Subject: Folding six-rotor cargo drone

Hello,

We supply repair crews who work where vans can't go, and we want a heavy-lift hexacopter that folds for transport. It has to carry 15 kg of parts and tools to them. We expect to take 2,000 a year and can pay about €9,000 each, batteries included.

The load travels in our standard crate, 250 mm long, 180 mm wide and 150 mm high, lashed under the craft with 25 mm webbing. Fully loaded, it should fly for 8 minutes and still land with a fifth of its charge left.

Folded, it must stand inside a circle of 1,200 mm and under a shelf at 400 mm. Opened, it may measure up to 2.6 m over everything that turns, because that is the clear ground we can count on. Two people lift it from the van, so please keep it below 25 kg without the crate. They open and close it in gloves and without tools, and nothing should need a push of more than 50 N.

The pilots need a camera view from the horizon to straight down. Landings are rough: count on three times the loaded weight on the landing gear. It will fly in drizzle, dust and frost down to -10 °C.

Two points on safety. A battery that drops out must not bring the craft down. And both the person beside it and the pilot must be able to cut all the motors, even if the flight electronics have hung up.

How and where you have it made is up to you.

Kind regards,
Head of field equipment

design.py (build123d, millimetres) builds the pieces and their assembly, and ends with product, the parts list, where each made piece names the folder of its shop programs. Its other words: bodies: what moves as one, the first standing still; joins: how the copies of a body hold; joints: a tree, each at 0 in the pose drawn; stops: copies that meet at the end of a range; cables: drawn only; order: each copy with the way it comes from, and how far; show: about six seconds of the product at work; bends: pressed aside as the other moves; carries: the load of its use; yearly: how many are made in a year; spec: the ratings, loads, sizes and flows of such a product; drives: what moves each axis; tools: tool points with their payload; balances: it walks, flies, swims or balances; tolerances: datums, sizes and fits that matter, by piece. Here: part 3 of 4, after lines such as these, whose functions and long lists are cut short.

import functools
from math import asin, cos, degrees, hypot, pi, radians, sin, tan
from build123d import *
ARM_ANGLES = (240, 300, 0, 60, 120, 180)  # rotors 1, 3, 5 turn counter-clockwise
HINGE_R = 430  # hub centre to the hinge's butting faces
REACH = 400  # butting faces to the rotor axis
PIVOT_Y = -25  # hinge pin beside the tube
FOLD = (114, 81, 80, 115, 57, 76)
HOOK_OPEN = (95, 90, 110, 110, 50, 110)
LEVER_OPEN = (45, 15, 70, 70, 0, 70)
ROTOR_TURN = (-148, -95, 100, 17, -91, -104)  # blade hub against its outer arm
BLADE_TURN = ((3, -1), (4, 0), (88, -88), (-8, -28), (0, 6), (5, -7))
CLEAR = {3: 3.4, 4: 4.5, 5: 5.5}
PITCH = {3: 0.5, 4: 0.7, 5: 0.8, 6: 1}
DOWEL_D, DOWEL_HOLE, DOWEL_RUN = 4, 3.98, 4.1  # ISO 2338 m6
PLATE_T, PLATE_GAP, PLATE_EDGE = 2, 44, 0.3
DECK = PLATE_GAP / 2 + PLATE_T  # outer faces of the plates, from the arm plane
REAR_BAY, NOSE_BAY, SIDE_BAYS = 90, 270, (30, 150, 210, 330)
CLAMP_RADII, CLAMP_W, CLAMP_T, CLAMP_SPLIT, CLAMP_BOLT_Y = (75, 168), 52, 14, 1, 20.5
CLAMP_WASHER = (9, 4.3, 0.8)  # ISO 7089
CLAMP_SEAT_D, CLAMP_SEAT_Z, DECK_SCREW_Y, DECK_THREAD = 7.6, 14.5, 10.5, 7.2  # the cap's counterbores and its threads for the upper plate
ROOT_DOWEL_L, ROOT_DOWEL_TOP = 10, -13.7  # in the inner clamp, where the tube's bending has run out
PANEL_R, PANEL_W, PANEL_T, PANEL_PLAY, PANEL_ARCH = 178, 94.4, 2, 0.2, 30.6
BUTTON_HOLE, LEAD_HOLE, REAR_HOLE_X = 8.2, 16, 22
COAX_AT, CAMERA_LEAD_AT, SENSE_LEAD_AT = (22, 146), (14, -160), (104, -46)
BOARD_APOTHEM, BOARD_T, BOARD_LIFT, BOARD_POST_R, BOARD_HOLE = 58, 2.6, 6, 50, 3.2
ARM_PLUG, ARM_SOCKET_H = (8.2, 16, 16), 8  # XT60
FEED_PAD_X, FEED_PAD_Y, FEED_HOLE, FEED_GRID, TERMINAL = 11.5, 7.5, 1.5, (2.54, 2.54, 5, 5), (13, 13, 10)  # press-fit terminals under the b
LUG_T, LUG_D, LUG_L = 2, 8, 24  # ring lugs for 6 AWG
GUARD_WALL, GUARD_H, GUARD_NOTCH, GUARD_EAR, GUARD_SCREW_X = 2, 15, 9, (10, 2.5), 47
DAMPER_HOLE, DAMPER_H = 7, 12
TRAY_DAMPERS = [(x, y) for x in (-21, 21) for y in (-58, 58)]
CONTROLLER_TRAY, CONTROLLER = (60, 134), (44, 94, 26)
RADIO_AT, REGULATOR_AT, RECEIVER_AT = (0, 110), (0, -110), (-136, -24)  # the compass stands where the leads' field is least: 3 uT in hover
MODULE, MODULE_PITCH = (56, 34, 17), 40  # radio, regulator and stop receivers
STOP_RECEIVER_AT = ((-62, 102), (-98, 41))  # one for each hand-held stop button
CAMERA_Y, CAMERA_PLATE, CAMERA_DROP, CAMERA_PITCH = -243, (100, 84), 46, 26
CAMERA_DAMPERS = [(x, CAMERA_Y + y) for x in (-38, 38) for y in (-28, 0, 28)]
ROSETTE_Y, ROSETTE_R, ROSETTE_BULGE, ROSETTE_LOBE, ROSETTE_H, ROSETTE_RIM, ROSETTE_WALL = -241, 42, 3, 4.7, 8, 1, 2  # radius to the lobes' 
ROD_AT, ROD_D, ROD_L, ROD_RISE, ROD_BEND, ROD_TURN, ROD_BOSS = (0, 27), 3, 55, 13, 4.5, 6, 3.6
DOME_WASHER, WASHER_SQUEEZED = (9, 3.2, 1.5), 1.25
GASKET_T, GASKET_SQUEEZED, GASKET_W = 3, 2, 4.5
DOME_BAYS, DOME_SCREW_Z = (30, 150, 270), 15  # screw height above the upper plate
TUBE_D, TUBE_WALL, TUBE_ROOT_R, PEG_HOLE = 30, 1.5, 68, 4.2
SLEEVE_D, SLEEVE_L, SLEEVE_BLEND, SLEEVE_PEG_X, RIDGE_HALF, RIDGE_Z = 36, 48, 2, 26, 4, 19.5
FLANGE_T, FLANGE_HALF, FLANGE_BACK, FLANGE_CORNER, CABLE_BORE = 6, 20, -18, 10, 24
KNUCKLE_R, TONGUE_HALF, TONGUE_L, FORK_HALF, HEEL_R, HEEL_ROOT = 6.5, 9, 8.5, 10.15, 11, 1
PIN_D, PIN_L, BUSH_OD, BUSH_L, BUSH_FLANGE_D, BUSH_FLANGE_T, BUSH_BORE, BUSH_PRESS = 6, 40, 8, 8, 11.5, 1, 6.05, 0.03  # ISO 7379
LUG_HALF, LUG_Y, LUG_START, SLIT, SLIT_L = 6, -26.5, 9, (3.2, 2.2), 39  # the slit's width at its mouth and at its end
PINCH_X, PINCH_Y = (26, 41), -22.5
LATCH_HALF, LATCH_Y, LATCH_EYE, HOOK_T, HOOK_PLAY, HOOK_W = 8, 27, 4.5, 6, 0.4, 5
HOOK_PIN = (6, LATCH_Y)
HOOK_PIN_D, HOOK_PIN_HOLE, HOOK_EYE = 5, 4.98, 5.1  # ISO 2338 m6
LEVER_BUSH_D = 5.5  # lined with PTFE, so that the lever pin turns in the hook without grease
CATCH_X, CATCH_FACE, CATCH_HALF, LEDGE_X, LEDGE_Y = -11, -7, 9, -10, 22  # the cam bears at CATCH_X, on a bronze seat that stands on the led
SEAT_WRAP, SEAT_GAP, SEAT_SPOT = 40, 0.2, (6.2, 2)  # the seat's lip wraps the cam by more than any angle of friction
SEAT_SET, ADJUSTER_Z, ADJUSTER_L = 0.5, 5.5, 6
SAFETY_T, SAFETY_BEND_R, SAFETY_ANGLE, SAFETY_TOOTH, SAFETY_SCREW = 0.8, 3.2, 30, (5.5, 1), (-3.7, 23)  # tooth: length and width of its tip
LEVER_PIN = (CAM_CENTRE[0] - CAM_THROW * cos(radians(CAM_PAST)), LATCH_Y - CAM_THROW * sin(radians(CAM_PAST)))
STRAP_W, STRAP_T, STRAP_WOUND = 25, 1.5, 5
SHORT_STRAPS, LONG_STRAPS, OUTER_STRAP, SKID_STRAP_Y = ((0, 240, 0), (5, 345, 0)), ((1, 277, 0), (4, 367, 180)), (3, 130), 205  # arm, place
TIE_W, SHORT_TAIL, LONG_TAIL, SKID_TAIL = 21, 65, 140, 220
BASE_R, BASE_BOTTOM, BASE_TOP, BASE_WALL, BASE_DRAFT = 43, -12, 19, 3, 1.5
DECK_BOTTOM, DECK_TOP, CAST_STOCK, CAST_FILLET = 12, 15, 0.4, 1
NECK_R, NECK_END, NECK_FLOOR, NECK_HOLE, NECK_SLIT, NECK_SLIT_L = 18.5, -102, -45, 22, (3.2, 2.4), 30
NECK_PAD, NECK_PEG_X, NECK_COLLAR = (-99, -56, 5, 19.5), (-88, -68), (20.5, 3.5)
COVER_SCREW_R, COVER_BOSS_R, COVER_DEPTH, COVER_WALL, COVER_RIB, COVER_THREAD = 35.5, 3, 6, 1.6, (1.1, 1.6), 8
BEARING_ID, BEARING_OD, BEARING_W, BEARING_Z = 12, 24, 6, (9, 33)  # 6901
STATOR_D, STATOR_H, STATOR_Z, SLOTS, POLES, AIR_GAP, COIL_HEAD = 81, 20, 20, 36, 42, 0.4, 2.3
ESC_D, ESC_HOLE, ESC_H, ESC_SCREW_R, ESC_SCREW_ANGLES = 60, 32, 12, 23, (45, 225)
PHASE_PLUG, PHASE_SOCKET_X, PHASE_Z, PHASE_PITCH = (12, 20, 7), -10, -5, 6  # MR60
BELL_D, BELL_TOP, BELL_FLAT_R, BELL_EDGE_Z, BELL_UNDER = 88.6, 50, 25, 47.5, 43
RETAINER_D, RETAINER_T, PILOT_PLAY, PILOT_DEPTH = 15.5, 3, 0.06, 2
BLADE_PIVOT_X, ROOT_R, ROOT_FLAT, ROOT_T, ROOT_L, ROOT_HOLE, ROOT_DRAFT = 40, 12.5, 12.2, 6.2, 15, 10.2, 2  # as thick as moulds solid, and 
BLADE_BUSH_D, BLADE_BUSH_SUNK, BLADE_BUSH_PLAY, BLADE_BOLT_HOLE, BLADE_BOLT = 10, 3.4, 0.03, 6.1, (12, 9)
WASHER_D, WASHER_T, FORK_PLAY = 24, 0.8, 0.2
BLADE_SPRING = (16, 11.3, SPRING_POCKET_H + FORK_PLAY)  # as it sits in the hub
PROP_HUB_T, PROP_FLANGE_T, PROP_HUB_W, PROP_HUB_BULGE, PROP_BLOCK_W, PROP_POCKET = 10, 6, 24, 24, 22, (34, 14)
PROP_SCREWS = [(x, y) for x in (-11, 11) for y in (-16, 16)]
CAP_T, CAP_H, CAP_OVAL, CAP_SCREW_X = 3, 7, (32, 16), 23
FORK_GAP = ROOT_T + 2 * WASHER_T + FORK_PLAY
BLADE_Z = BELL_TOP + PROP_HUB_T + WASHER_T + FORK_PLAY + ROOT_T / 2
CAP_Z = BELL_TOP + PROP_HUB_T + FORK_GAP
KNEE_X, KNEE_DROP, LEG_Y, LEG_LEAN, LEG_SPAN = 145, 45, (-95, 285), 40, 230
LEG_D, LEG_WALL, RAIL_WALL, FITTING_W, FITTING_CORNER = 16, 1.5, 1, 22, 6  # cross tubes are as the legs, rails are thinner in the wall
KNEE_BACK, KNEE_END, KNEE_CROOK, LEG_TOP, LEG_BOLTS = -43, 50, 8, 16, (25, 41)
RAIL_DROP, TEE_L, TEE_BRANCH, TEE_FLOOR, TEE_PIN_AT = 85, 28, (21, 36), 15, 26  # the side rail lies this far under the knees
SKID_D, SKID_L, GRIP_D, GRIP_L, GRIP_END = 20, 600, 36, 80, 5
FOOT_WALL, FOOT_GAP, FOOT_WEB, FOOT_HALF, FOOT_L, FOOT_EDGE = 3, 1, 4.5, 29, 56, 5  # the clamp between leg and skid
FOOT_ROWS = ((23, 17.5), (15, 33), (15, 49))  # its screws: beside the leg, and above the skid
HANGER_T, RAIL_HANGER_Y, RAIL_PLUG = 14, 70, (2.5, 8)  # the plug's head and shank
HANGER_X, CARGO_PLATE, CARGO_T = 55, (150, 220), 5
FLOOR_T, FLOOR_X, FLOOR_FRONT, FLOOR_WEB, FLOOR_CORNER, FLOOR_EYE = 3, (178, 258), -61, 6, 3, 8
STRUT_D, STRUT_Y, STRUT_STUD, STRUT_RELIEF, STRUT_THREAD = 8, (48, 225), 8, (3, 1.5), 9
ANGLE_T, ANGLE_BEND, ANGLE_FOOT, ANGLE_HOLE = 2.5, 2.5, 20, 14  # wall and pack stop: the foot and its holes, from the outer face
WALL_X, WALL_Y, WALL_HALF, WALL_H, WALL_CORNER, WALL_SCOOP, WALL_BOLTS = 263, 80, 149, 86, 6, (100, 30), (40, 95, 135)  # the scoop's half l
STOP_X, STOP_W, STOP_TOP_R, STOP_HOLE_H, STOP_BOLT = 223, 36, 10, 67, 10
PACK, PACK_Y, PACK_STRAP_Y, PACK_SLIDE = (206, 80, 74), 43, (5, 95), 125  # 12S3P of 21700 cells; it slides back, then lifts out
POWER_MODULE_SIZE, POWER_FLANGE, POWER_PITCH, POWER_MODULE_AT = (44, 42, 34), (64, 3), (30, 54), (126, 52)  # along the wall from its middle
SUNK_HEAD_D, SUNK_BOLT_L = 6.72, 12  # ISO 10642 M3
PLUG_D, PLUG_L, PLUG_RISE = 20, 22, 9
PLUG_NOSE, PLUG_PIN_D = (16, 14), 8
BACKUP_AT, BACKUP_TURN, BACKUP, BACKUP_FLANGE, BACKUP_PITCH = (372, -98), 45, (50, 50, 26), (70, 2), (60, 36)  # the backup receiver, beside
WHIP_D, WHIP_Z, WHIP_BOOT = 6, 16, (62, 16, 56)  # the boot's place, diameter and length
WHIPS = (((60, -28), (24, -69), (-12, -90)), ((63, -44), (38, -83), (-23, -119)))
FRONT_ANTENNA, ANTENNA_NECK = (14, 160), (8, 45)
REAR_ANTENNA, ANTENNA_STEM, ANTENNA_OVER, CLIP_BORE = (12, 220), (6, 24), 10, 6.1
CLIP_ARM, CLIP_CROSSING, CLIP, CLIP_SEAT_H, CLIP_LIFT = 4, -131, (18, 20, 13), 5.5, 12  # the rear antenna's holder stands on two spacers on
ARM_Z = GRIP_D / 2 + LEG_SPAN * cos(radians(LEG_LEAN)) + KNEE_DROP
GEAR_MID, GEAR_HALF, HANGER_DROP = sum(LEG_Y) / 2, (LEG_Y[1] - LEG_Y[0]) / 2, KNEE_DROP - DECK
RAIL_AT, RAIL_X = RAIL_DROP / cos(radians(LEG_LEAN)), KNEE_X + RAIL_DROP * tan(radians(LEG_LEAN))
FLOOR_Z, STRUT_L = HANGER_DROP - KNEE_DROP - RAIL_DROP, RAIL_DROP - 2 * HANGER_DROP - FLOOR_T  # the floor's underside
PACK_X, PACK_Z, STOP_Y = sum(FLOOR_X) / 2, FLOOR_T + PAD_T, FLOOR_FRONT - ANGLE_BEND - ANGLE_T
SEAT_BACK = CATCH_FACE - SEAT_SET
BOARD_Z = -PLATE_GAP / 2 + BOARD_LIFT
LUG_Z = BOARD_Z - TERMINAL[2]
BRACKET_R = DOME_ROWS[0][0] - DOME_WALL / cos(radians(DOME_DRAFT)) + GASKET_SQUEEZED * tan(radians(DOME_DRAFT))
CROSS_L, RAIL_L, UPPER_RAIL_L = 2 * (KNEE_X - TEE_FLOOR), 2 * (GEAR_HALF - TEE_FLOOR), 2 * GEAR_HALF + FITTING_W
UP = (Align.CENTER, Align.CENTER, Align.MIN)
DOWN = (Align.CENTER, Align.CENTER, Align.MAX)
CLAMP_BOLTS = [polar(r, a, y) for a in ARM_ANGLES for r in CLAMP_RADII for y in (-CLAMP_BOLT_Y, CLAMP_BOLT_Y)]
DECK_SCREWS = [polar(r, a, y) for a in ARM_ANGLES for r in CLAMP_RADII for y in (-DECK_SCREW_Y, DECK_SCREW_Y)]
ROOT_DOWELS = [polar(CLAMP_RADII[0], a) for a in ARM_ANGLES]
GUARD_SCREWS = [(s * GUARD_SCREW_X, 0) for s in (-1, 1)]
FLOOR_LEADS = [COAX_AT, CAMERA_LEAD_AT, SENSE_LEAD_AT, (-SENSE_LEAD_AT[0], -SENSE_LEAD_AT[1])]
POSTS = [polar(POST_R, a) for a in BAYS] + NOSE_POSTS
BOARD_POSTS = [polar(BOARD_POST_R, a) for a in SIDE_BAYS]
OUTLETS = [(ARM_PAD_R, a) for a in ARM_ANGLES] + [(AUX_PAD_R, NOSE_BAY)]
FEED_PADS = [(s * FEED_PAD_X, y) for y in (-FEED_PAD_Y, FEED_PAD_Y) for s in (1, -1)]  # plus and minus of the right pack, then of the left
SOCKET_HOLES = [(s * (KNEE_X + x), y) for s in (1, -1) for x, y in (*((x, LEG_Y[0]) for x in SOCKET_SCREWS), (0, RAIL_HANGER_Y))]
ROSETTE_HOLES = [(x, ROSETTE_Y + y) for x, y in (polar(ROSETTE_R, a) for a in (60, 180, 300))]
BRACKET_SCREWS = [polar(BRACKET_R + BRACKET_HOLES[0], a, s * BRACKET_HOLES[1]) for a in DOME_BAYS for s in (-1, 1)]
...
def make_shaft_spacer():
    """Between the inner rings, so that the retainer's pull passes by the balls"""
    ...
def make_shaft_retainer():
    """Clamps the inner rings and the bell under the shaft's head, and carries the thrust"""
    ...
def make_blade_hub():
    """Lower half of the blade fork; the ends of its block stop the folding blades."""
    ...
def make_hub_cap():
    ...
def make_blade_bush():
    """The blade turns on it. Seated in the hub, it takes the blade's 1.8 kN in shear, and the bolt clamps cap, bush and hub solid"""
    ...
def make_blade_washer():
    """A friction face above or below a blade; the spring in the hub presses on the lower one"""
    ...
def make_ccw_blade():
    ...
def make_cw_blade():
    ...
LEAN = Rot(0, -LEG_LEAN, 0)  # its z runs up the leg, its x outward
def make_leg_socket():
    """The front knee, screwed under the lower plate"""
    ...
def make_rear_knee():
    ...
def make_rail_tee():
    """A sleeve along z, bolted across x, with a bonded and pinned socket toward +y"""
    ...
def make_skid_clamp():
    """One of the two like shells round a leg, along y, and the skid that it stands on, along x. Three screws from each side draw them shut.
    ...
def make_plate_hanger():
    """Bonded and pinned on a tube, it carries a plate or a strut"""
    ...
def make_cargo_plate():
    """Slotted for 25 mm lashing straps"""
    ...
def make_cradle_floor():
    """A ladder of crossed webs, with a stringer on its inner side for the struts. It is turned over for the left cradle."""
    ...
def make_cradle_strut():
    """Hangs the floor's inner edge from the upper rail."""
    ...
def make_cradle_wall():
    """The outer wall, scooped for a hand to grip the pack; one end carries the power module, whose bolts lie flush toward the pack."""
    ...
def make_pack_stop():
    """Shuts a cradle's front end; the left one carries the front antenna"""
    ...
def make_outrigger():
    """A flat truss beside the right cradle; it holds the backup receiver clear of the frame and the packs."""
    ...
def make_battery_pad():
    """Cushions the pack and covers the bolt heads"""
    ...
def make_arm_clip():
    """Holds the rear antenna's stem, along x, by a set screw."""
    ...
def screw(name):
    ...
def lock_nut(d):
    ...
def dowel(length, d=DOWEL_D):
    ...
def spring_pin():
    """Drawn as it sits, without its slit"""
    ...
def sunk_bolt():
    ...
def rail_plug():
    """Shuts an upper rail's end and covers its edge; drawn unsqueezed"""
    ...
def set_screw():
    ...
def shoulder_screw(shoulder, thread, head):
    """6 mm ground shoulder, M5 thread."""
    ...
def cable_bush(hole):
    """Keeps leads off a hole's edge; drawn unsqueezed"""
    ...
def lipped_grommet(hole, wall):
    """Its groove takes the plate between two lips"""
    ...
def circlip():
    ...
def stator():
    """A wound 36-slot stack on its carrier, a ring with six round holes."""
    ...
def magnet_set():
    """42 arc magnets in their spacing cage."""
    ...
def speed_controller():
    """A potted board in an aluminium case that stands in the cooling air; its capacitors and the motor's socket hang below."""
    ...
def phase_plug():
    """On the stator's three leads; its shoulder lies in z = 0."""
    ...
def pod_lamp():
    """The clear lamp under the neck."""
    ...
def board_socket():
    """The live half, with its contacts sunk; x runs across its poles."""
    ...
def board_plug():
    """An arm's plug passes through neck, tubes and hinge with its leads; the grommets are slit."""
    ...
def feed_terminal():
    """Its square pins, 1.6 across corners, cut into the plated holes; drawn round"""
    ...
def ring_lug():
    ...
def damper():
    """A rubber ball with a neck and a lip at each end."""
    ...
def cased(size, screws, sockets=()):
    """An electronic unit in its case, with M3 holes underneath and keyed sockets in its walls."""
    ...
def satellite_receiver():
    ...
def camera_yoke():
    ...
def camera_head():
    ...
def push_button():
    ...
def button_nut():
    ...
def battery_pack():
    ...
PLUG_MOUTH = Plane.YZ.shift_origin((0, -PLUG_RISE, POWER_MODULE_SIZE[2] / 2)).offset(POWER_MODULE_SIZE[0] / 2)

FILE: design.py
def power_module():
    """A flanged case; in its end the pack's coaxial socket, with the pin sunk."""
    with BuildPart() as part:
        Box(*POWER_MODULE_SIZE, align=UP)
        Box(POWER_MODULE_SIZE[0], *POWER_FLANGE, align=UP)
        fillet([e for e in part.edges().filter_by(Axis.Z) if e.center().Z < POWER_FLANGE[1]], 3)
        chamfer(part.edges().group_by(Axis.Z)[-1], 2)
        with Locations(POWER_HOLES):
            Hole(CLEAR[3] / 2)
        with Locations(PLUG_MOUTH.offset(-PLUG_NOSE[1])):
            Cylinder(PLUG_NOSE[0] / 2, PLUG_NOSE[1], align=UP, mode=Mode.SUBTRACT)
            Cylinder(PLUG_PIN_D / 2, PLUG_NOSE[1] - 3, align=UP)
    return part.part


def battery_plug():
    """On the pack's leads: round and coaxial, so that it can't be reversed; its live contacts lie sunk in the nose."""
    with BuildPart() as part:
        with Locations(PLUG_MOUTH):
            Cylinder(PLUG_D / 2, PLUG_L, align=UP)
            fillet(part.edges().sort_by(Axis.X)[-1], 1)
            Cylinder(PLUG_NOSE[0] / 2, PLUG_NOSE[1], align=DOWN)
            Cylinder(PLUG_PIN_D / 2, PLUG_NOSE[1], align=DOWN, mode=Mode.SUBTRACT)
    return part.part


def backup_receiver():
    """A flanged box with two whip aerials on a moulded elbow."""
    boot_x, boot_d, boot_l = WHIP_BOOT
    with BuildPart() as part:
        Box(*BACKUP, align=UP)
        fillet(part.edges().filter_by(Axis.Z), 3)
        chamfer(part.edges().group_by(Axis.Z)[-1], 1)
        with BuildSketch():
            RectangleRounded(BACKUP_FLANGE[0], BACKUP[1] + 2, 3)
            with GridLocations(*BACKUP_PITCH, 2, 2):
                Circle(CLEAR[3] / 2, mode=Mode.SUBTRACT)
        extrude(amount=BACKUP_FLANGE[1])
        with Locations((boot_x, 0, WHIP_Z)):
            Cylinder(boot_d / 4, boot_x, align=DOWN, rotation=(0, 90, 0))
            with Locations((0, boot_d / 2)):
                Cylinder(boot_d / 2, boot_l, align=UP, rotation=(90, 0, 0))
        for points in WHIPS:
            arc = Edge.make_three_point_arc(*[(x, y, WHIP_Z) for x, y in points])
            with BuildSketch(Plane(arc @ 0, z_dir=arc % 0)):
                Circle(WHIP_D / 2)
            sweep(path=arc)
            with Locations(Plane(arc @ 1, z_dir=arc % 1)):
                Cylinder(WHIP_D - 1, boot_d)
    return part.part


def pack_strap():
    """A loop of 335 round pack, wall and floor; its end is drawn through the buckle and laid back on itself."""
    inner, top, buckle = FLOOR_X[0], PACK_Z + PACK[2], FLOOR_X[1] - 12
    with BuildPart() as strap:
        with BuildSketch(Plane.XZ):
            inside = Polygon((inner, 0), (WALL_X - ANGLE_FOOT, -ANGLE_T), (WALL_X, -ANGLE_T), (WALL_X, top - 4), (FLOOR_X[1], top), (inner, top), align=None)
            offset(amount=STRAP_T)
            add(inside, mode=Mode.SUBTRACT)
            with Locations((buckle, top + STRAP_T)):
                Rectangle(PACK[1] - 28, STRAP_T, align=(Align.MAX, Align.MIN))
        extrude(amount=STRAP_W / 2, both=True)
        with Locations((buckle, 0, top)):
            Box(10, STRAP_W + 6, 3 * STRAP_T, align=UP)
    return strap.part


def arm_strap(tail, d=TUBE_D):
    """Stowed on a tube, with its end free. For carrying it ties a folded arm's neck to the next arm, a loop of 310."""
    with BuildPart() as strap:
        with BuildSketch(Plane.YZ):
            Circle(d / 2 + STRAP_WOUND)
            with Locations((STRAP_T - STRAP_WOUND - d / 2 + 0.1, 0)):
                Rectangle(STRAP_T, tail, align=Align.MAX)
            Circle(d / 2, mode=Mode.SUBTRACT)
        extrude(amount=TIE_W / 2, both=True)
        fillet(strap.edges().filter_by(Axis.Y).group_by(Axis.Z)[0], TIE_W / 3)
    return strap.part


def foam_grip():
    with BuildPart() as grip:
        Cylinder(GRIP_D / 2, GRIP_L, align=DOWN)
        fillet(grip.edges().filter_by(GeomType.CIRCLE), 3)
        with Locations((0, 0, -GRIP_END)):
            Cylinder(SKID_D / 2 - 0.3, GRIP_L, align=DOWN, mode=Mode.SUBTRACT)
    return grip.part


def antenna(size, stem, thread=0):
    """A rod on a thin stem, which is clamped or, to that depth, tapped M4."""
    with BuildPart() as rod:
        with Locations((0, 0, stem[1])):
            Cylinder(size[0] / 2, size[1] - stem[1], align=UP)
        fillet(rod.edges().filter_by(GeomType.CIRCLE), 2)
        Cylinder(stem[0] / 2, stem[1], align=UP)
        if thread:
            Cylinder(4 / 2, thread, align=UP, mode=Mode.SUBTRACT)
    return rod.part


# ================================================================ frames of the links
ARMS = range(len(ARM_ANGLES))
HUB = Pos(0, 0, ARM_Z)
FLIP = Rot(180, 0, 0)
SIDE_TURNS = (0, 180)  # right, left


def about(point, angle):
    return Pos(*point) * Rot(0, 0, angle) * Pos(-point[0], -point[1])


ARM = [HUB * Rot(0, 0, a) for a in ARM_ANGLES]
HINGE = [arm * Pos(HINGE_R, 0) for arm in ARM]
OUTER = [HINGE[k] * about((0, PIVOT_Y), -FOLD[k]) for k in ARMS]
HOOK = [OUTER[k] * about(HOOK_PIN, -HOOK_OPEN[k]) for k in ARMS]
LEVER = [HOOK[k] * about(LEVER_PIN, -LEVER_OPEN[k]) for k in ARMS]
POD = [outer * Pos(REACH, 0) for outer in OUTER]
ROTOR = [POD[k] * Rot(0, 0, ROTOR_TURN[k]) for k in ARMS]
FORK = [[ROTOR[k] * Rot(0, 0, 180 * j) * Pos(BLADE_PIVOT_X, 0, BLADE_Z) for j in (0, 1)] for k in ARMS]
BLADE = [[FORK[k][j] * Rot(0, 0, BLADE_TURN[k][j]) for j in (0, 1)] for k in ARMS]
SIDE = lambda k, y: HUB * Pos(0, y) * Rot(0, 0, SIDE_TURNS[k])  # its x points outward
ON_RAIL = lambda k, y: SIDE(k, y) * Pos(KNEE_X, 0, -KNEE_DROP)
ON_SIDE_RAIL = lambda k, y: SIDE(k, y) * Pos(RAIL_X, 0, -KNEE_DROP - RAIL_DROP)
BOTH, ALONG = range(len(SIDE_TURNS)), Rot(0, 0, 90)
KNEE = [ON_RAIL(k, y) for k in BOTH for y in LEG_Y]
INWARD = [Rot(0, 0, a) for a in (0, 180, 180, 0)]  # turns a tee's branch toward the other leg
TEE = [knee * LEAN * Pos(0, 0, -RAIL_AT) * turn for knee, turn in zip(KNEE, INWARD)] + [ON_RAIL(k, GEAR_MID) * Plane((0, 0, 0), (0, 0, 1), (0, -1, 0)).location for k in BOTH]
HANGER = [HUB * Pos(*p, -KNEE_DROP) for p in HANGERS] + [place * ALONG for k in BOTH for place in (
    ON_RAIL(k, RAIL_HANGER_Y) * FLIP, *(ON_RAIL(k, y) for y in STRUT_Y), *(ON_SIDE_RAIL(k, y) * FLIP for _, y in FLOOR_SEATS))]
GEAR_BOLTS = [knee * LEAN * Pos(0, 0, -s) * Rot(0, 90, 0) for knee in KNEE for s in (*LEG_BOLTS, RAIL_AT)] + [ON_RAIL(k, GEAR_MID) for k in BOTH]
FOOT = [knee * LEAN * Pos(0, 0, -LEG_SPAN) * Plane.YZ.location for knee in KNEE]
SKID = lambda k, y: Pos((ON_RAIL(k, y) * LEAN * Pos(0, 0, -LEG_SPAN)).position)
CRADLE = lambda k, x, y, z=0: SIDE(k, y) * Pos(x, 0, FLOOR_Z + z)
FLOOR = [HUB * Pos(0, 0, FLOOR_Z), HUB * Pos(0, 0, FLOOR_Z + FLOOR_T) * Rot(0, 180, 0)]
WALL = [CRADLE(k, WALL_X, WALL_Y) * Plane((0, 0, 0), (0, -1, 0), (-1, 0, 0)).location for k in BOTH]
STOP = [HUB * Plane((s * STOP_X, STOP_Y, FLOOR_Z), (-1, 0, 0), (0, 1, 0)).location for s in (1, -1)]
CRADLE_BOLTS = [[CRADLE(k, *p) for p in STOP_HOLES + WALL_HOLES if k or p not in OUTRIGGER_FEET] for k in BOTH]
BACKUP_SEAT = CRADLE(0, *BACKUP_AT, -ANGLE_T) * Rot(0, 0, BACKUP_TURN)
PANEL = lambda bay: HUB * Rot(0, 0, bay) * Plane.YZ.offset(PANEL_R - PANEL_T / 2).location
BUTTON = PANEL(REAR_BAY) * Pos(REAR_HOLE_X, 0, PANEL_T)
TOP, UNDER = HUB * Pos(0, 0, DECK), HUB * Pos(0, 0, -DECK)
GROMMETS = [*(UNDER * Pos(*p, PLATE_T) for p in FLOOR_LEADS), PANEL(REAR_BAY) * Pos(-REAR_HOLE_X, 0, PANEL_T), TOP * Pos(*COAX_AT)]
DOME = TOP * Pos(0, 0, GASKET_SQUEEZED)
CONTROLLER_SEAT = TOP * Pos(0, 0, DAMPER_H + PLATE_T)
CAMERA_SEAT = UNDER * Pos(0, CAMERA_Y, -DAMPER_H - PLATE_T)
CARGO = HUB * Pos(0, 0, -KNEE_DROP - HANGER_DROP - CARGO_T)
RADIO, REGULATOR = TOP * Pos(*RADIO_AT), TOP * Pos(*REGULATOR_AT)
STOP_RECEIVER = [TOP * Pos(*p) for p in STOP_RECEIVER_AT]
POWER_MODULE = [wall * Pos(*POWER_MODULE_AT) * FLIP for wall in WALL]
OUTLET = [HUB * Rot(0, 0, a) * Pos(r, 0, BOARD_Z + BOARD_T) * Rot(0, 0, 90) for r, a in OUTLETS]
CLIP_SEAT = HINGE[CLIP_ARM] * Pos(-CLIP_X, PINCH_Y, LUG_HALF) * Rot(0, 0, CLIP_CROSSING)
ARM_CLIP = CLIP_SEAT * Pos(0, 0, CLIP_LIFT)
ANTENNA = [STOP[1] * Pos(0, STOP_HOLE_H) * FLIP, ARM_CLIP * Pos(-ANTENNA_OVER, 0, CLIP_SEAT_H) * Rot(0, 90, 0)]
PLAIN_ARMS = [k for k in ARMS if k != CLIP_ARM]
FOOT_SHELL = [place * turn for place in FOOT for turn in (Rot(), Rot(0, 180, 0))]
MODULE_HOLES = [(s * MODULE_PITCH / 2, 0) for s in (-1, 1)]
CONTROLLER_HOLES = [(0, s * MODULE_PITCH) for s in (-1, 1)]
CONTROLLER_PORTS = [(s * CONTROLLER[0] / 2, y, 12) for s in (1, -1) for y in (-36, -22, -8, 8, 22, 36)] + [(0, CONTROLLER[1] / 2, 12)]

SCREWS = {  # all that have no lock nut are set with thread locker; cover, guard and dome screws bear on plastic, so they have a dry nylon patch instead and are only run down snug
    "Clamp screw": "ISO4762 M4x12", "Clamp bolt": "ISO4762 M4x25", "Deck screw": "ISO7380 M4x8", "Post screw": "ISO7380 M3x8", "Socket screw": "ISO7380 M4x10",
    "Board screw": "ISO7380 M3x16", "Terminal screw": "ISO7380 M6x10", "Guard screw": "ISO7380 M3x6", "Rosette screw": "ISO7380 M3x16",
    "Bracket screw": "ISO7380 M3x6", "Dome screw": "ISO7380 M3x8", "Unit screw": "ISO7380 M3x8", "Receiver screw": "ISO7380 M4x10",
    "Foot screw": "ISO7380 M3x10", "Floor screw": "ISO7380 M4x10", "Cradle bolt": "ISO7380 M3x12", "Receiver bolt": "ISO7380 M3x12", "Outrigger bolt": "ISO7380 M3x14",
    "Antenna screw": "ISO7380 M4x8", "Clip screw": "ISO4762 M3x40",
    "Gear bolt": "ISO7380 M4x30", "Cargo screw": "ISO7380 M4x12", "Sleeve screw": "ISO4762 M3x12", "Sleeve peg": "ISO7380 M4x6", "Seat screw": "ISO7380 M3x8", "Catch screw": "ISO7380 M3x5",
    "Neck screw": "ISO4762 M3x12", "Neck peg": "ISO7380 M4x6", "Cover screw": "ISO7380 M3x12", "Controller screw": "ISO7380 M3x16",
    "Retainer screw": "ISO7380 M5x10", "Hub screw": "ISO4762 M4x12", "Cap screw": "ISO7380 M4x16",
}

if __name__ == "__main__":
    s = {name: screw(size) for name, size in SCREWS.items()}
    module_bolt, end_plug = sunk_bolt(), rail_plug()
    clamp, clamp_cap, post, side_panel, arm_panel, bracket, ball = make_root_clamp(), make_clamp_cap(), make_spacer_post(), make_side_panel(), make_arm_panel(), make_dome_bracket(), damper()
    socket, rear_knee, rail_tee, skid_clamp, hanger = make_leg_socket(), make_rear_knee(), make_rail_tee(), make_skid_clamp(), make_plate_hanger()
    leg, skid, cross, rail, upper_rail = make_leg(), make_skid(), make_cross_tube(), make_side_rail(), make_upper_rail()
    floor, strut, wall, stop, pad = make_cradle_floor(), make_cradle_strut(), make_cradle_wall(), make_pack_stop(), make_battery_pad()

    inner_tube, outer_tube, inner_sleeve, outer_sleeve = make_inner_tube(), make_outer_tube(), make_inner_sleeve(), make_outer_sleeve()
    bush, hook, lever, cam_seat, adjuster, safety = make_hinge_bush(), make_latch_hook(), make_latch_lever(), make_cam_seat(), set_screw(), make_safety_catch()
    base, cover, bell, flux, shaft = make_pod_base(), make_pod_cover(), make_bell(), make_flux_ring(), make_motor_shaft()
    spacer, shaft_spacer, retainer = make_bearing_spacer(), make_shaft_spacer(), make_shaft_retainer()
    blade_hub, cap, blade_bush, washer, ccw, cw = make_blade_hub(), make_hub_cap(), make_blade_bush(), make_blade_washer(), make_ccw_blade(), make_cw_blade()
    wound, magnets, esc, motor_plug, lamp, clip = stator(), magnet_set(), speed_controller(), phase_plug(), pod_lamp(), circlip()
    grommet, root_grommet, plate_grommet = cable_bush(NECK_HOLE), cable_bush(TUBE_D - 2 * TUBE_WALL), lipped_grommet(LEAD_HOLE, PLATE_T)
    blade_spring, clamp_washer, gear_pin = ring(*BLADE_SPRING), ring(*CLAMP_WASHER), spring_pin()
    inner_ring, outer_ring = ring(15.8, BEARING_ID, BEARING_W), ring(BEARING_OD, 16.3, BEARING_W)
    hinge_pin, blade_pin = shoulder_screw(PIN_L, 9.5, 4.5), shoulder_screw(*BLADE_BOLT, 2.5)
    hook_pin, latch_pin, root_pin = dowel(2 * LATCH_HALF, HOOK_PIN_D), dowel(2 * LATCH_HALF), dowel(ROOT_DOWEL_L)
    lever_bush = ring(LEVER_BUSH_D + BUSH_PRESS, DOWEL_RUN, HOOK_T)
    pack, loop, tie, long_tie, grip, power, plug = battery_pack(), pack_strap(), arm_strap(SHORT_TAIL), arm_strap(LONG_TAIL), foam_grip(), power_module(), battery_plug()
    outlet, outlet_plug, terminal, lug = board_socket(), board_plug(), feed_terminal(), ring_lug()
    module, board_spacer, sealing_washer = cased(MODULE, MODULE_HOLES), ring(6, BOARD_HOLE, BOARD_LIFT), ring(*DOME_WASHER)
    assembly = Compound(children=[
        UNDER * make_lower_plate(),  # Lower plate-1
        HUB * Pos(0, 0, PLATE_GAP / 2) * make_upper_plate(),  # Upper plate-1
        *[arm * Pos(r, 0) * FLIP * clamp for arm in ARM for r in CLAMP_RADII],  # Root clamp
        *[HUB * Pos(*p, ROOT_DOWEL_TOP - ROOT_DOWEL_L) * root_pin for p in ROOT_DOWELS],  # Root dowel
        *[UNDER * Pos(*p) * FLIP * clamp_washer for p in CLAMP_BOLTS],  # Clamp washer
        *[UNDER * Pos(*p, -CLAMP_WASHER[2]) * FLIP * s["Clamp screw"] for p in CLAMP_BOLTS],  # Clamp screw
        *[arm * Pos(r, 0) * clamp_cap for arm in ARM for r in CLAMP_RADII],  # Clamp cap
        *[HUB * Pos(*p, CLAMP_SEAT_Z) * s["Clamp bolt"] for p in CLAMP_BOLTS],  # Clamp bolt
        *[TOP * Pos(*p) * s["Deck screw"] for p in DECK_SCREWS],  # Deck screw
        *[HUB * Pos(*p) * post for p in POSTS],  # Spacer post
        *[face * Pos(*p) * turn * s["Post screw"] for face, turn in ((UNDER, FLIP), (TOP, Rot())) for p in POSTS],  # Post screw
        *[PANEL(bay) * side_panel for bay in (*SIDE_BAYS, NOSE_BAY)],  # Side panel
        *[PANEL(angle) * arm_panel for angle in ARM_ANGLES],  # Arm panel
        PANEL(REAR_BAY) * make_rear_panel(),  # Rear panel-1
        *[place * FLIP * plate_grommet for place in GROMMETS],  # Plate grommet
        BUTTON * push_button(),  # Enable button-1
        BUTTON * Pos(0, 0, -PANEL_T) * FLIP * button_nut(),  # Button nut-1
        HUB * Pos(0, 0, BOARD_Z) * make_distribution_board(),  # Distribution board-1
        *[HUB * Pos(*p, -PLATE_GAP / 2) * board_spacer for p in BOARD_POSTS],  # Board spacer
        *[HUB * Pos(*p, BOARD_Z + BOARD_T) * s["Board screw"] for p in BOARD_POSTS],  # Board screw
        *[UNDER * Pos(*p) * FLIP * lock_nut(3) for p in BOARD_POSTS],  # Board nut
        *[place * outlet for place in OUTLET],  # Board socket
        *[place * Pos(0, 0, ARM_SOCKET_H) * outlet_plug for place in OUTLET],  # Board plug
        *[HUB * Pos(*p, BOARD_Z) * terminal for p in FEED_PADS],  # Feed terminal
        *[HUB * Rot(0, 0, turn) * Pos(*p, LUG_Z) * lug for turn in SIDE_TURNS for p in FEED_PADS[:2]],  # Ring lug
        *[HUB * Pos(*p, LUG_Z - LUG_T) * FLIP * s["Terminal screw"] for p in FEED_PADS],  # Terminal screw
        UNDER * make_board_guard(),  # Board guard-1
        *[UNDER * Pos(*p, -GUARD_EAR[1]) * FLIP * s["Guard screw"] for p in GUARD_SCREWS],  # Guard screw
        DOME * make_dome(),  # Dome-1
        TOP * make_dome_gasket(),  # Dome gasket-1
        *[TOP * Rot(0, 0, bay) * Pos(BRACKET_R, 0) * bracket for bay in DOME_BAYS],  # Dome bracket
        *[HUB * Pos(*p, PLATE_GAP / 2) * FLIP * s["Bracket screw"] for p in BRACKET_SCREWS],  # Bracket screw
        *[DOME * dome_screw(bay) * sealing_washer for bay in DOME_BAYS],  # Dome washer
        *[DOME * dome_screw(bay) * Pos(0, 0, WASHER_SQUEEZED) * s["Dome screw"] for bay in DOME_BAYS],  # Dome screw
        TOP * Pos(0, ROSETTE_Y) * make_nose_rosette(),  # Nose rosette-1
        TOP * Pos(0, ROSETTE_Y) * Pos(*ROD_AT) * Rot(0, 0, ROD_TURN) * make_rosette_rod(),  # Rosette rod-1
        *[TOP * Pos(*p, ROSETTE_H) * s["Rosette screw"] for p in ROSETTE_HOLES],  # Rosette screw
        *[HUB * Pos(*p, PLATE_GAP / 2) * FLIP * lock_nut(3) for p in ROSETTE_HOLES],  # Rosette nut
        *[face * Pos(*p) * ball for face, places in ((TOP, TRAY_DAMPERS), (UNDER * Pos(0, 0, -DAMPER_H), CAMERA_DAMPERS)) for p in places],  # Damper
        TOP * Pos(0, 0, DAMPER_H) * make_controller_tray(),  # Controller tray-1
        CONTROLLER_SEAT * cased(CONTROLLER, CONTROLLER_HOLES, CONTROLLER_PORTS),  # Flight controller-1
        RADIO * module,  # Radio-1
        REGULATOR * module,  # Regulator-1
        *[place * module for place in STOP_RECEIVER],  # Stop receiver
        TOP * Pos(*RECEIVER_AT) * satellite_receiver(),  # Satellite receiver-1
        HUB * Pos(*RECEIVER_AT, PLATE_GAP / 2) * FLIP * s["Receiver screw"],  # Receiver screw-1
        *[HUB * Pos(*p, PLATE_GAP / 2) * FLIP * s["Unit screw"] for p in MODULE_SCREWS],  # Unit screw
        *[TOP * Pos(*p, DAMPER_H) * FLIP * s["Unit screw"] for p in CONTROLLER_HOLES],  # Unit screw
        *[CAMERA_SEAT * Pos(*p, PLATE_T) * s["Unit screw"] for p in CAMERA_SCREWS],  # Unit screw
        *[HUB * Pos(*p, PLATE_GAP / 2) * FLIP * s["Unit screw"] for p in STOP_RECEIVER_SCREWS],  # Unit screw
        CAMERA_SEAT * make_camera_plate(),  # Camera plate-1
        CAMERA_SEAT * camera_yoke(),  # Camera yoke-1
        CAMERA_SEAT * Pos(0, 0, -CAMERA_DROP) * camera_head(),  # Camera head-1
        *[place * socket for place in KNEE[0::2]],  # Leg socket
        *[place * rear_knee for place in KNEE[1::2]],  # Rear knee
        *[HUB * Pos(*p, -PLATE_GAP / 2) * s["Socket screw"] for p in SOCKET_HOLES],  # Socket screw
        *[HUB * Pos(-CROSS_L / 2, y, -KNEE_DROP) * cross for y in (LEG_Y[0], GEAR_MID, LEG_Y[1])],  # Cross tube
        *[HUB * Pos(x, GEAR_MID - UPPER_RAIL_L / 2, -KNEE_DROP) * ALONG * upper_rail for x in (KNEE_X, -KNEE_X)],  # Upper rail
        *[HUB * Pos(x, GEAR_MID, -KNEE_DROP) * Rot(a, 0, 0) * Pos(0, 0, UPPER_RAIL_L / 2) * end_plug for x in (KNEE_X, -KNEE_X) for a in (90, -90)],  # Rail plug
        *[ON_SIDE_RAIL(k, GEAR_MID) * ALONG * Pos(-RAIL_L / 2, 0) * rail for k in BOTH],  # Side rail
        *[place * hanger for place in HANGER],  # Plate hanger
        CARGO * make_cargo_plate(),  # Cargo plate-1
        *[CARGO * Pos(*p) * FLIP * s["Cargo screw"] for p in HANGERS],  # Cargo screw
        *[place * LEAN * Pos(0, 0, -LEG_TOP) * Rot(0, 90, 0) * leg for place in KNEE],  # Leg
        *[place * rail_tee for place in TEE],  # Rail tee
        *[place * Rot(90, 0, 0) * gear_pin for place in HANGER],  # Spring pin
        *[place * Pos(0, TEE_PIN_AT) * gear_pin for place in TEE],  # Spring pin
        *[place * pin * gear_pin for place in KNEE for pin in (Pos(), Pos(-TEE_PIN_AT, 0) * Rot(90, 0, 0))],  # Spring pin
        *[place * Pos(0, 0, FITTING_W / 2) * s["Gear bolt"] for place in GEAR_BOLTS],  # Gear bolt
        *[place * FLIP * Pos(0, 0, FITTING_W / 2) * lock_nut(4) for place in GEAR_BOLTS],  # Gear nut
        *[SKID(k, GEAR_MID - SKID_L / 2) * ALONG * skid for k in BOTH],  # Skid
        *[SKID(k, GEAR_MID) * Rot(a, 0, 0) * Pos(0, 0, SKID_L / 2 + GRIP_END) * grip for k in BOTH for a in (90, -90)],  # Skid grip
        *[place * skid_clamp for place in FOOT_SHELL],  # Skid clamp
        *[place * Pos(*p, FOOT_GAP / 2 + FOOT_WEB) * s["Foot screw"] for place in FOOT_SHELL for p in FOOT_ROWS],  # Foot screw
        *[place * floor for place in FLOOR],  # Cradle floor
        *[CRADLE(k, *p, FLOOR_T + STRUT_L) * strut for k in BOTH for p in STRUT_SEATS],  # Cradle strut
        *[CRADLE(k, *p) * turn * s["Floor screw"] for k in BOTH for seats, turn in ((FLOOR_SEATS, Pos(0, 0, FLOOR_T)), (STRUT_SEATS, FLIP)) for p in seats],  # Floor screw
        *[place * wall for place in WALL],  # Cradle wall
        *[place * stop for place in STOP],  # Pack stop
        *[place * Pos(0, 0, FLOOR_T) * s["Cradle bolt"] for places in CRADLE_BOLTS for place in places],  # Cradle bolt
        *[place * Pos(0, 0, -ANGLE_T) * FLIP * lock_nut(3) for places in CRADLE_BOLTS for place in places],  # Cradle nut
        *[place * power for place in POWER_MODULE],  # Power module
        *[place * Pos(*p, -ANGLE_T) * FLIP * module_bolt for place in POWER_MODULE for p in POWER_HOLES],  # Module bolt
        *[CRADLE(0, *p, BACKUP_FLANGE[1] - ANGLE_T) * s["Receiver bolt"] for p in BACKUP_HOLES],  # Receiver bolt
        *[place * Pos(*p, POWER_FLANGE[1]) * lock_nut(3) for place in POWER_MODULE for p in POWER_HOLES],  # Module nut
        *[CRADLE(0, *p, -ANGLE_T - FLOOR_T) * FLIP * lock_nut(3) for p in BACKUP_HOLES],  # Module nut
        FLOOR[0] * Pos(0, 0, -ANGLE_T - FLOOR_T) * make_outrigger(),  # Outrigger-1
        *[CRADLE(0, *p, FLOOR_T) * s["Outrigger bolt"] for p in OUTRIGGER_FEET],  # Outrigger bolt
        *[CRADLE(0, *p, -ANGLE_T - FLOOR_T) * FLIP * lock_nut(3) for p in OUTRIGGER_FEET],  # Outrigger nut
        BACKUP_SEAT * backup_receiver(),  # Backup receiver-1
        *[CRADLE(k, PACK_X, PACK_Y, FLOOR_T) * ALONG * pad for k in BOTH],  # Battery pad
        *[CRADLE(k, PACK_X, PACK_Y, PACK_Z) * ALONG * pack for k in BOTH],  # Battery
        *[CRADLE(k, 0, y) * loop for k in BOTH for y in PACK_STRAP_Y],  # Battery strap
        *[place * plug for place in POWER_MODULE],  # Battery plug
        ANTENNA[0] * antenna(FRONT_ANTENNA, ANTENNA_NECK, 8),  # Front antenna-1
        ANTENNA[0] * Pos(0, 0, -ANGLE_T) * FLIP * s["Antenna screw"],  # Antenna screw-1
        ARM_CLIP * make_arm_clip(),  # Arm clip-1
        ARM_CLIP * Pos(0, 0, CLIP_SEAT_H + ANTENNA_STEM[0] / 2 + ADJUSTER_L) * adjuster,  # Clip set screw-1
        ANTENNA[1] * antenna(REAR_ANTENNA, ANTENNA_STEM),  # Rear antenna-1
        *[CLIP_SEAT * Pos(*p) * ring(6, BOARD_HOLE, CLIP_LIFT) for p in CLIP_SCREWS],  # Clip spacer
        *[ARM_CLIP * Pos(*p, CLIP[2]) * s["Clip screw"] for p in CLIP_SCREWS],  # Clip screw
        *[ARM[k] * Pos(r, 0) * Rot(0, 0, turn) * tie for k, r, turn in SHORT_STRAPS],  # Arm strap
        *[ARM[k] * Pos(r, 0) * Rot(0, 0, turn) * long_tie for k, r, turn in LONG_STRAPS],  # Long strap
        OUTER[OUTER_STRAP[0]] * Pos(OUTER_STRAP[1], 0) * long_tie,  # Long strap-3
        SKID(1, SKID_STRAP_Y) * Plane.YZ.location * arm_strap(SKID_TAIL, SKID_D),  # Skid strap-1
        *[arm * Pos(TUBE_ROOT_R, 0) * inner_tube for arm in ARM],  # Inner tube
        *[arm * Pos(TUBE_ROOT_R, 0) * Rot(0, 90, 0) * root_grommet for arm in ARM],  # Root grommet
        *[hinge * inner_sleeve for hinge in HINGE],  # Inner sleeve
        *[outer * outer_sleeve for outer in OUTER],  # Outer sleeve
        *[outer * Pos(FLANGE_T, 0) * outer_tube for outer in OUTER],  # Outer tube
        *[frame[k] * Pos(way * x, PINCH_Y, LUG_HALF) * s["Sleeve screw"] for frame, way, arms in ((OUTER, 1, ARMS), (HINGE, -1, PLAIN_ARMS)) for k in arms for x in PINCH_X],  # Sleeve screw
        *[frame[k] * Pos(way * SLEEVE_PEG_X, 0, RIDGE_Z) * s["Sleeve peg"] for k in ARMS for frame, way in ((HINGE, -1), (OUTER, 1))],  # Sleeve peg
        *[outer * Pos(0, PIVOT_Y) * turn * Pos(0, 0, TONGUE_HALF) * bush for outer in OUTER for turn in (Rot(), FLIP)],  # Hinge bush
        *[hinge * Pos(0, PIVOT_Y, FLANGE_HALF) * hinge_pin for hinge in HINGE],  # Hinge pin
        *[hinge * Pos(0, PIVOT_Y, -FLANGE_HALF) * FLIP * lock_nut(5) for hinge in HINGE],  # Hinge nut
        *[place * hook for place in HOOK],  # Latch hook
        *[place * Pos(*LEVER_PIN, -HOOK_T / 2) * lever_bush for place in HOOK],  # Lever bush
        *[place * lever for place in LEVER],  # Latch lever
        *[hinge * cam_seat for hinge in HINGE],  # Cam seat
        *[hinge * Pos(SEAT_BACK + ADJUSTER_L, LATCH_Y, z) * Rot(0, 90, 0) * adjuster for hinge in HINGE for z in (-ADJUSTER_Z, ADJUSTER_Z)],  # Latch adjuster
        *[hinge * Pos(CATCH_X + SEAT_SPOT[1], LATCH_Y) * Rot(0, -90, 0) * s["Seat screw"] for hinge in HINGE],  # Seat screw
        *[hinge * Pos(0, 0, -CATCH_HALF - SAFETY_T) * safety for hinge in HINGE],  # Safety catch
        *[hinge * Pos(*SAFETY_SCREW, -CATCH_HALF - SAFETY_T) * FLIP * s["Catch screw"] for hinge in HINGE],  # Catch screw
        *[outer * Pos(*HOOK_PIN, -LATCH_HALF) * hook_pin for outer in OUTER],  # Hook pin
        *[place * Pos(*LEVER_PIN, -LATCH_HALF) * latch_pin for place in LEVER],  # Lever pin
        *[pod * base for pod in POD],  # Pod base
        *[pod * Pos(*p, LUG_HALF) * s["Neck screw"] for pod in POD for p in NECK_PINCHES],  # Neck screw
        *[pod * Pos(x, 0, NECK_PAD[3]) * s["Neck peg"] for pod in POD for x in NECK_PEG_X],  # Neck peg
        *[pod * Pos(NECK_FLOOR, 0) * Rot(0, 90, 0) * grommet for pod in POD],  # Cable bush
        *[pod * Pos(0, 0, BASE_BOTTOM) * cover for pod in POD],  # Pod cover
        *[pod * Pos(*p, BASE_BOTTOM - COVER_DEPTH) * FLIP * s["Cover screw"] for pod in POD for p in COVER_SCREWS],  # Cover screw
        *[pod * Pos(0, 0, DECK_BOTTOM) * esc for pod in POD],  # Speed controller
        *[pod * Pos(*p, DECK_BOTTOM - ESC_H) * FLIP * s["Controller screw"] for pod in POD for p in ESC_SCREWS],  # Controller screw
        *[pod * Plane.YZ.shift_origin((0, 0, PHASE_Z)).offset(PHASE_SOCKET_X).location * motor_plug for pod in POD],  # Phase plug
        *[pod * lamp for pod in POD],  # Pod lamp
        *[pod * Pos(0, 0, STATOR_Z) * wound for pod in POD],  # Stator
        *[pod * Pos(0, 0, z) * outer_ring for pod in POD for z in BEARING_Z],  # Bearing outer ring
        *[rotor * Pos(0, 0, z) * inner_ring for rotor in ROTOR for z in BEARING_Z],  # Bearing inner ring
        *[pod * Pos(0, 0, BEARING_Z[0] + BEARING_W) * spacer for pod in POD],  # Bearing spacer
        *[rotor * Pos(0, 0, BEARING_Z[0] + BEARING_W) * shaft_spacer for rotor in ROTOR],  # Shaft spacer
        *[pod * Pos(0, 0, BELL_BOSS_Z) * clip for pod in POD],  # Circlip
        *[rotor * bell for rotor in ROTOR],  # Bell
        *[rotor * flux for rotor in ROTOR],  # Flux ring
        *[rotor * Pos(0, 0, STATOR_Z) * magnets for rotor in ROTOR],  # Magnet set
        *[rotor * shaft for rotor in ROTOR],  # Motor shaft
        *[rotor * Pos(0, 0, BEARING_Z[0] - RETAINER_T) * retainer for rotor in ROTOR],  # Shaft retainer
        *[rotor * Pos(0, 0, BEARING_Z[0] - RETAINER_T) * FLIP * s["Retainer screw"] for rotor in ROTOR],  # Retainer screw
        *[rotor * Pos(0, 0, BELL_TOP) * blade_hub for rotor in ROTOR],  # Blade hub
        *[rotor * Pos(*p, BELL_TOP + PROP_FLANGE_T) * s["Hub screw"] for rotor in ROTOR for p in PROP_SCREWS],  # Hub screw
        *[rotor * Pos(0, 0, CAP_Z) * cap for rotor in ROTOR],  # Hub cap
        *[rotor * Pos(x, 0, CAP_Z + CAP_H) * s["Cap screw"] for rotor in ROTOR for x in (-CAP_SCREW_X, CAP_SCREW_X)],  # Cap screw
        *[fork * Pos(0, 0, CAP_Z - BLADE_Z - FORK_GAP - BLADE_BUSH_SUNK) * blade_bush for forks in FORK for fork in forks],  # Blade bush
        *[fork * Pos(0, 0, z) * washer for forks in FORK for z in (-ROOT_T / 2 - WASHER_T, ROOT_T / 2) for fork in forks],  # Blade washer
        *[fork * Pos(0, 0, -ROOT_T / 2 - WASHER_T - BLADE_SPRING[2]) * blade_spring for forks in FORK for fork in forks],  # Blade spring
        *[fork * Pos(0, 0, CAP_Z + CAP_T - BLADE_Z) * blade_pin for forks in FORK for fork in forks],  # Blade bolt
        *[place * ccw for pair in BLADE[0::2] for place in pair],  # CCW blade
        *[place * cw for pair in BLADE[1::2] for place in pair],  # CW blade
    ])

# ================================================================ the product
LAMINATE, CARBON, BLACK = "phenolic laminate", "#3b3f48 plastic", "#2e323a aluminium"
MADE = {
    "Side panel": (LAMINATE, CARBON), "Rear panel": (LAMINATE, CARBON), "Arm panel": (LAMINATE, CARBON),
    "Controller tray": (LAMINATE, CARBON), "Camera plate": (LAMINATE, CARBON), "Cargo plate": (LAMINATE, CARBON),
    **{name: ("aluminium 7075-T6", "#3b3f48 aluminium") for name in ("Lower plate", "Upper plate", "Inner tube", "Outer tube", "Leg", "Skid", "Cross tube", "Side rail", "Upper rail", "Cradle floor", "Outrigger")},
    "Root clamp": ("aluminium 6061-T6", BLACK), "Clamp cap": ("aluminium 6061-T6", BLACK), "Spacer post": ("aluminium 6061-T6", BLACK), "Leg socket": ("aluminium 6061-T6", BLACK),
    "Rear knee": ("aluminium 6061-T6", BLACK), "Rail tee": ("aluminium 6061-T6", BLACK), "Plate hanger": ("aluminium 6061-T6", BLACK), "Skid clamp": ("aluminium A380", "#2b3038 paint"),
    "Cradle strut": ("aluminium 6061-T6", BLACK), "Cradle wall": ("aluminium 5052-H32", BLACK), "Pack stop": ("aluminium 5052-H32", BLACK), "Dome bracket": ("aluminium 5052-H32", "aluminium"),
    "Dome": ("ASA", "#565b6a plastic"), "Dome gasket": ("foam", "black rubber"), "Battery pad": ("foam", "black rubber"), "Distribution board": ("FR4", "green plastic"),
    "Nose rosette": ("ASA", "#34363c plastic"), "Rosette rod": ("stainless steel 304", "blackened steel"), "Arm clip": ("aluminium 6061-T6", BLACK), "Board guard": ("PC V0", "black plastic"),
    "Inner sleeve": ("aluminium A380", "#4a4c56 paint"), "Outer sleeve": ("aluminium A380", "#75665f paint"), "Hinge bush": ("phosphor bronze", "bronze"),
    "Latch hook": ("stainless steel 420", "blackened steel"), "Latch lever": ("aluminium 7075-T6", BLACK), "Cam seat": ("phosphor bronze", "bronze"),
    "Safety catch": ("stainless spring steel 301", "stainless steel"),
    "Pod base": ("aluminium A380", "#2b3038 paint"), "Pod cover": ("PC V0", "#2b3038 plastic"), "Bell": ("aluminium 7075-T6", BLACK), "Flux ring": ("mild steel S235", "#2b3038 paint"),
    "Motor shaft": ("stainless steel 303", "stainless steel"), "Bearing spacer": ("aluminium 6061-T6", "aluminium"), "Shaft spacer": ("aluminium 6061-T6", "aluminium"), "Shaft retainer": ("stainless steel 303", "stainless steel"),
    "Blade hub": ("aluminium 7075-T6", BLACK), "Hub cap": ("aluminium 7075-T6", BLACK), "Blade washer": ("acetal (POM)", "black plastic"), "Blade bush": ("stainless steel 303", "stainless steel"),
    "CCW blade": ("PA6-GF30", "#4a5160 plastic"), "CW blade": ("PA6-GF30", "#4a5160 plastic"),
}


def tapped(places, d=3, depth=7):
    return [{"male": False, "d": d, "pitch": PITCH[d], "from": [x, y, 0], "to": [x, y, depth]} for x, y in places]


def unit(name, grams, finish="black plastic", **more):
    return {"bought": name, "grams": grams, "finish": finish, **more}


def shoulder_thread(shoulder, thread):
    return [{"male": True, "d": 5, "pitch": PITCH[5], "from": [0, 0, -shoulder], "to": [0, 0, -shoulder - thread]}]


MOTOR = "frameless outrunner motor 81 x 20, 100 rpm/V, 63 V 60 A peak"
CAMERA = "gimbal camera 12 V 5 W with tilt servo and video output"

BOUGHT = {
    **{name: {"bought": size, "finish": "stainless steel"} for name, size in SCREWS.items()},
    "Hub screw": {"bought": SCREWS["Hub screw"], "finish": "blackened steel"},
    **{name: {"bought": f"ISO10511 M{d}", "finish": "stainless steel"} for name, d in (("Board nut", 3), ("Rosette nut", 3), ("Cradle nut", 3), ("Module nut", 3), ("Outrigger nut", 3), ("Gear nut", 4), ("Hinge nut", 5))},
    "Module bolt": {"bought": f"ISO10642 M3x{SUNK_BOLT_L}", "finish": "stainless steel"},
    "Root dowel": {"bought": "ISO2338 4x10"}, "Lever pin": {"bought": "ISO2338 4x16"}, "Hook pin": {"bought": "ISO2338 5x16"},
    "Spring pin": unit("ISO 8752 spring pin 4 x 22, stainless", 1.4, "stainless steel", material="stainless steel 304"),
    **{name: {"bought": f"ISO4026 M3x{ADJUSTER_L}", "finish": "stainless steel"} for name in ("Latch adjuster", "Clip set screw")},
    "Bearing outer ring": {"bought": "BEARING 6901"}, "Bearing inner ring": {"bought": "BEARING 6901"}, "Button nut": {"bought": "ISO4035 M8x0.75"},
    "Enable button": unit("latching push button M8, 24 V 1 A", 5, "red plastic", threads=[{"male": True, "d": 8, "pitch": 0.75, "from": [0, 0, 0], "to": [0, 0, -12]}]),
    "Hinge pin": unit("ISO 7379 shoulder screw 6 x 40, M5, class 12.9, black zinc flake", 12, "blackened steel", material="steel", threads=shoulder_thread(PIN_L, 9.5)),
    "Blade bolt": unit("low-head shoulder screw 6 x 12, M5, class 12.9, black zinc flake", 5, "blackened steel", material="steel", threads=shoulder_thread(*BLADE_BOLT)),
    "Circlip": unit("DIN 472 circlip for a 24 bore", 1.4, "blackened steel", material="spring steel", flexible=True),
    "Stator": unit(MOTOR, 400, "copper", material="steel"), "Magnet set": unit(MOTOR, 68, "nickel", material="steel"),
    "Speed controller": unit("potted FOC speed controller 63 V 80 A with 100 V switches, in an aluminium case", 90, "black aluminium"),
    "Phase plug": unit("MR60 three-pole keyed plug, 60 A peak", 6, "yellow plastic"), "Pod lamp": unit("sealed LED position lamp 12 V 1 W", 3, "clear"),
    "Board socket": unit("XT60 keyed board socket, 60 A peak", 4, "yellow plastic"), "Board plug": unit("XT60 keyed plug, 60 A peak", 4, "yellow plastic"),
    "Feed terminal": unit("press-fit terminal M6, 25 pins, 250 A, tinned brass", 13, "tin", material="brass C360", threads=[{"male": False, "d": 6, "pitch": PITCH[6], "from": [0, 0, -TERMINAL[2]], "to": [0, 0, -1]}]),
    "Ring lug": unit("crimped ring lug M6 for 6 AWG, tinned copper", 7, "tin", material="copper"),
    "Cable bush": unit("rubber cable bush for a 22 hole", 2.5, "black rubber", material="rubber EPDM"),
    "Clamp washer": {"bought": "ISO7089 M4", "finish": "stainless steel"},
    "Lever bush": unit("PTFE-lined bush 4 x 5.5 x 6", 0.5, "bronze", material="steel"),
    "Blade spring": unit("crest-to-crest wave spring 16 x 11.3, 3.2 free, 45 N at 1.6", 0.4, "stainless steel", material="spring steel"),
    "Plate grommet": unit("rubber cable grommet for a 16 hole", 1, "black rubber", material="rubber EPDM"),
    "Rail plug": unit("rubber end plug for 16 x 1 tube", 2, "black rubber", material="rubber EPDM"),
    "Root grommet": unit("rubber cable grommet for a 27 hole", 4, "black rubber", material="rubber EPDM"),
    "Dome washer": unit("rubber sealing washer 9 x 3.2 x 1.5", 0.1, "black rubber", material="rubber EPDM"),
    "Board spacer": unit("nylon spacer 6 x 3.2 x 6", 0.2, "white plastic", material="PA6"),
    "Damper": unit("rubber damper ball 14 x 12 for 2 mm plates", 1.5, "black rubber", material="silicone"),
    "Flight controller": unit("flight controller 5 V 3 W with gyroscopes, accelerometers and barometer", 75, threads=tapped(CONTROLLER_HOLES)),
    "Radio": unit("command, telemetry and video radio 12 V 8 W with stop contact", 70, threads=tapped(MODULE_HOLES)),
    "Regulator": unit("regulator 100 V to 12 V 3 A and 5 V 5 A", 55, threads=tapped(MODULE_HOLES)),
    "Power module": unit("power module 100 V 200 A with coaxial battery socket, back-to-back solid-state switch, precharge, 250 A fuse and Hall current sensor", 138),
    "Backup receiver": unit("command receiver 5 V 1 W in a flanged box, with two whip aerials", 85, "#3a4150 plastic"),
    "Stop receiver": unit("receiver of a hand-held stop button, 12 V 1 W, with normally closed contact", 45, threads=tapped(MODULE_HOLES)),
    "Satellite receiver": unit("satellite receiver with compass 5 V 1 W, on its post", 55, threads=tapped([(0, 0)], 4, 9)),
    "Camera yoke": unit(CAMERA, 95, threads=tapped(CAMERA_SCREWS, 3, -7)), "Camera head": unit(CAMERA, 110),
    "Front antenna": unit("rod antenna 14 x 160 with tapped foot", 24, threads=tapped([(0, 0)], 4, 8)), "Rear antenna": unit("rod antenna 12 x 220", 30),
    "Clip spacer": unit("aluminium spacer 6 x 3.2 x 12, black", 0.7, "black aluminium", material="aluminium 6061-T6"),
    "Battery": unit("lithium-ion battery 12S 43.2 V 12.5 Ah 15 C with protection board and thermistor", 2750, "#23252a plastic"),
    "Battery plug": unit("round coaxial two-pole plug 200 A with sunk contacts", 24, "#c8405a plastic"),
    "Battery strap": unit("hook-and-loop strap 25 x 550 with buckle", 18, "black fabric", material="fabric"),
    **{name: unit(f"hook-and-loop tie 21 x {length}", grams, "black fabric", material="fabric") for name, length, grams in (("Arm strap", 450, 11), ("Long strap", 500, 12), ("Skid strap", 500, 12))},
    "Skid grip": unit("foam grip 36 x 80 for 20 mm tube", 7, "black rubber", material="foam"),
}
X, Y, Z = Vector(1, 0, 0), Vector(0, 1, 0), Vector(0, 0, 1)


def at(frame, *point):
    return [round(v, 3) for v in (frame * Pos(*point)).position]


def way(frame, direction):
    return [round(v, 5) for v in (frame * Pos(Vector(direction).normalized())).position - frame.position]


def copies(name, first, last=None):
    return [f"{name}-{n}" for n in range(first, (last or first) + 1)]


def of(name, k, count=1):
    """The copies of a piece that belong to arm, side or leg k."""
    return copies(name, k * count + 1, (k + 1) * count)


def blades(k):
    return of("CW blade" if k % 2 else "CCW blade", k // 2, 2)


def put(names, frame=HUB, direction=Z, travel=30, **more):
    return {"put": names, "from": way(frame, direction), "travel": travel, **more}


def opened(k, count):
    """Arm k and those behind it swung out, count in all, and the next one too if it is folded across their way."""
    count += FOLD[(k + count) % len(ARMS)] > 90
    return {f"fold {i % len(ARMS) + 1}": FOLD[i % len(ARMS)] for i in range(k, k + count)}


def group(name, *steps):
    return {"group": name, "steps": list(steps)}


# ---------------------------------------------------------------- links, joins and joints
bodies, joins, joints, stops, drives = {"frame": ["Lower plate-1"], "camera": ["Camera head-1"]}, [], [], [], []
OPEN = opened(0, len(ARMS))
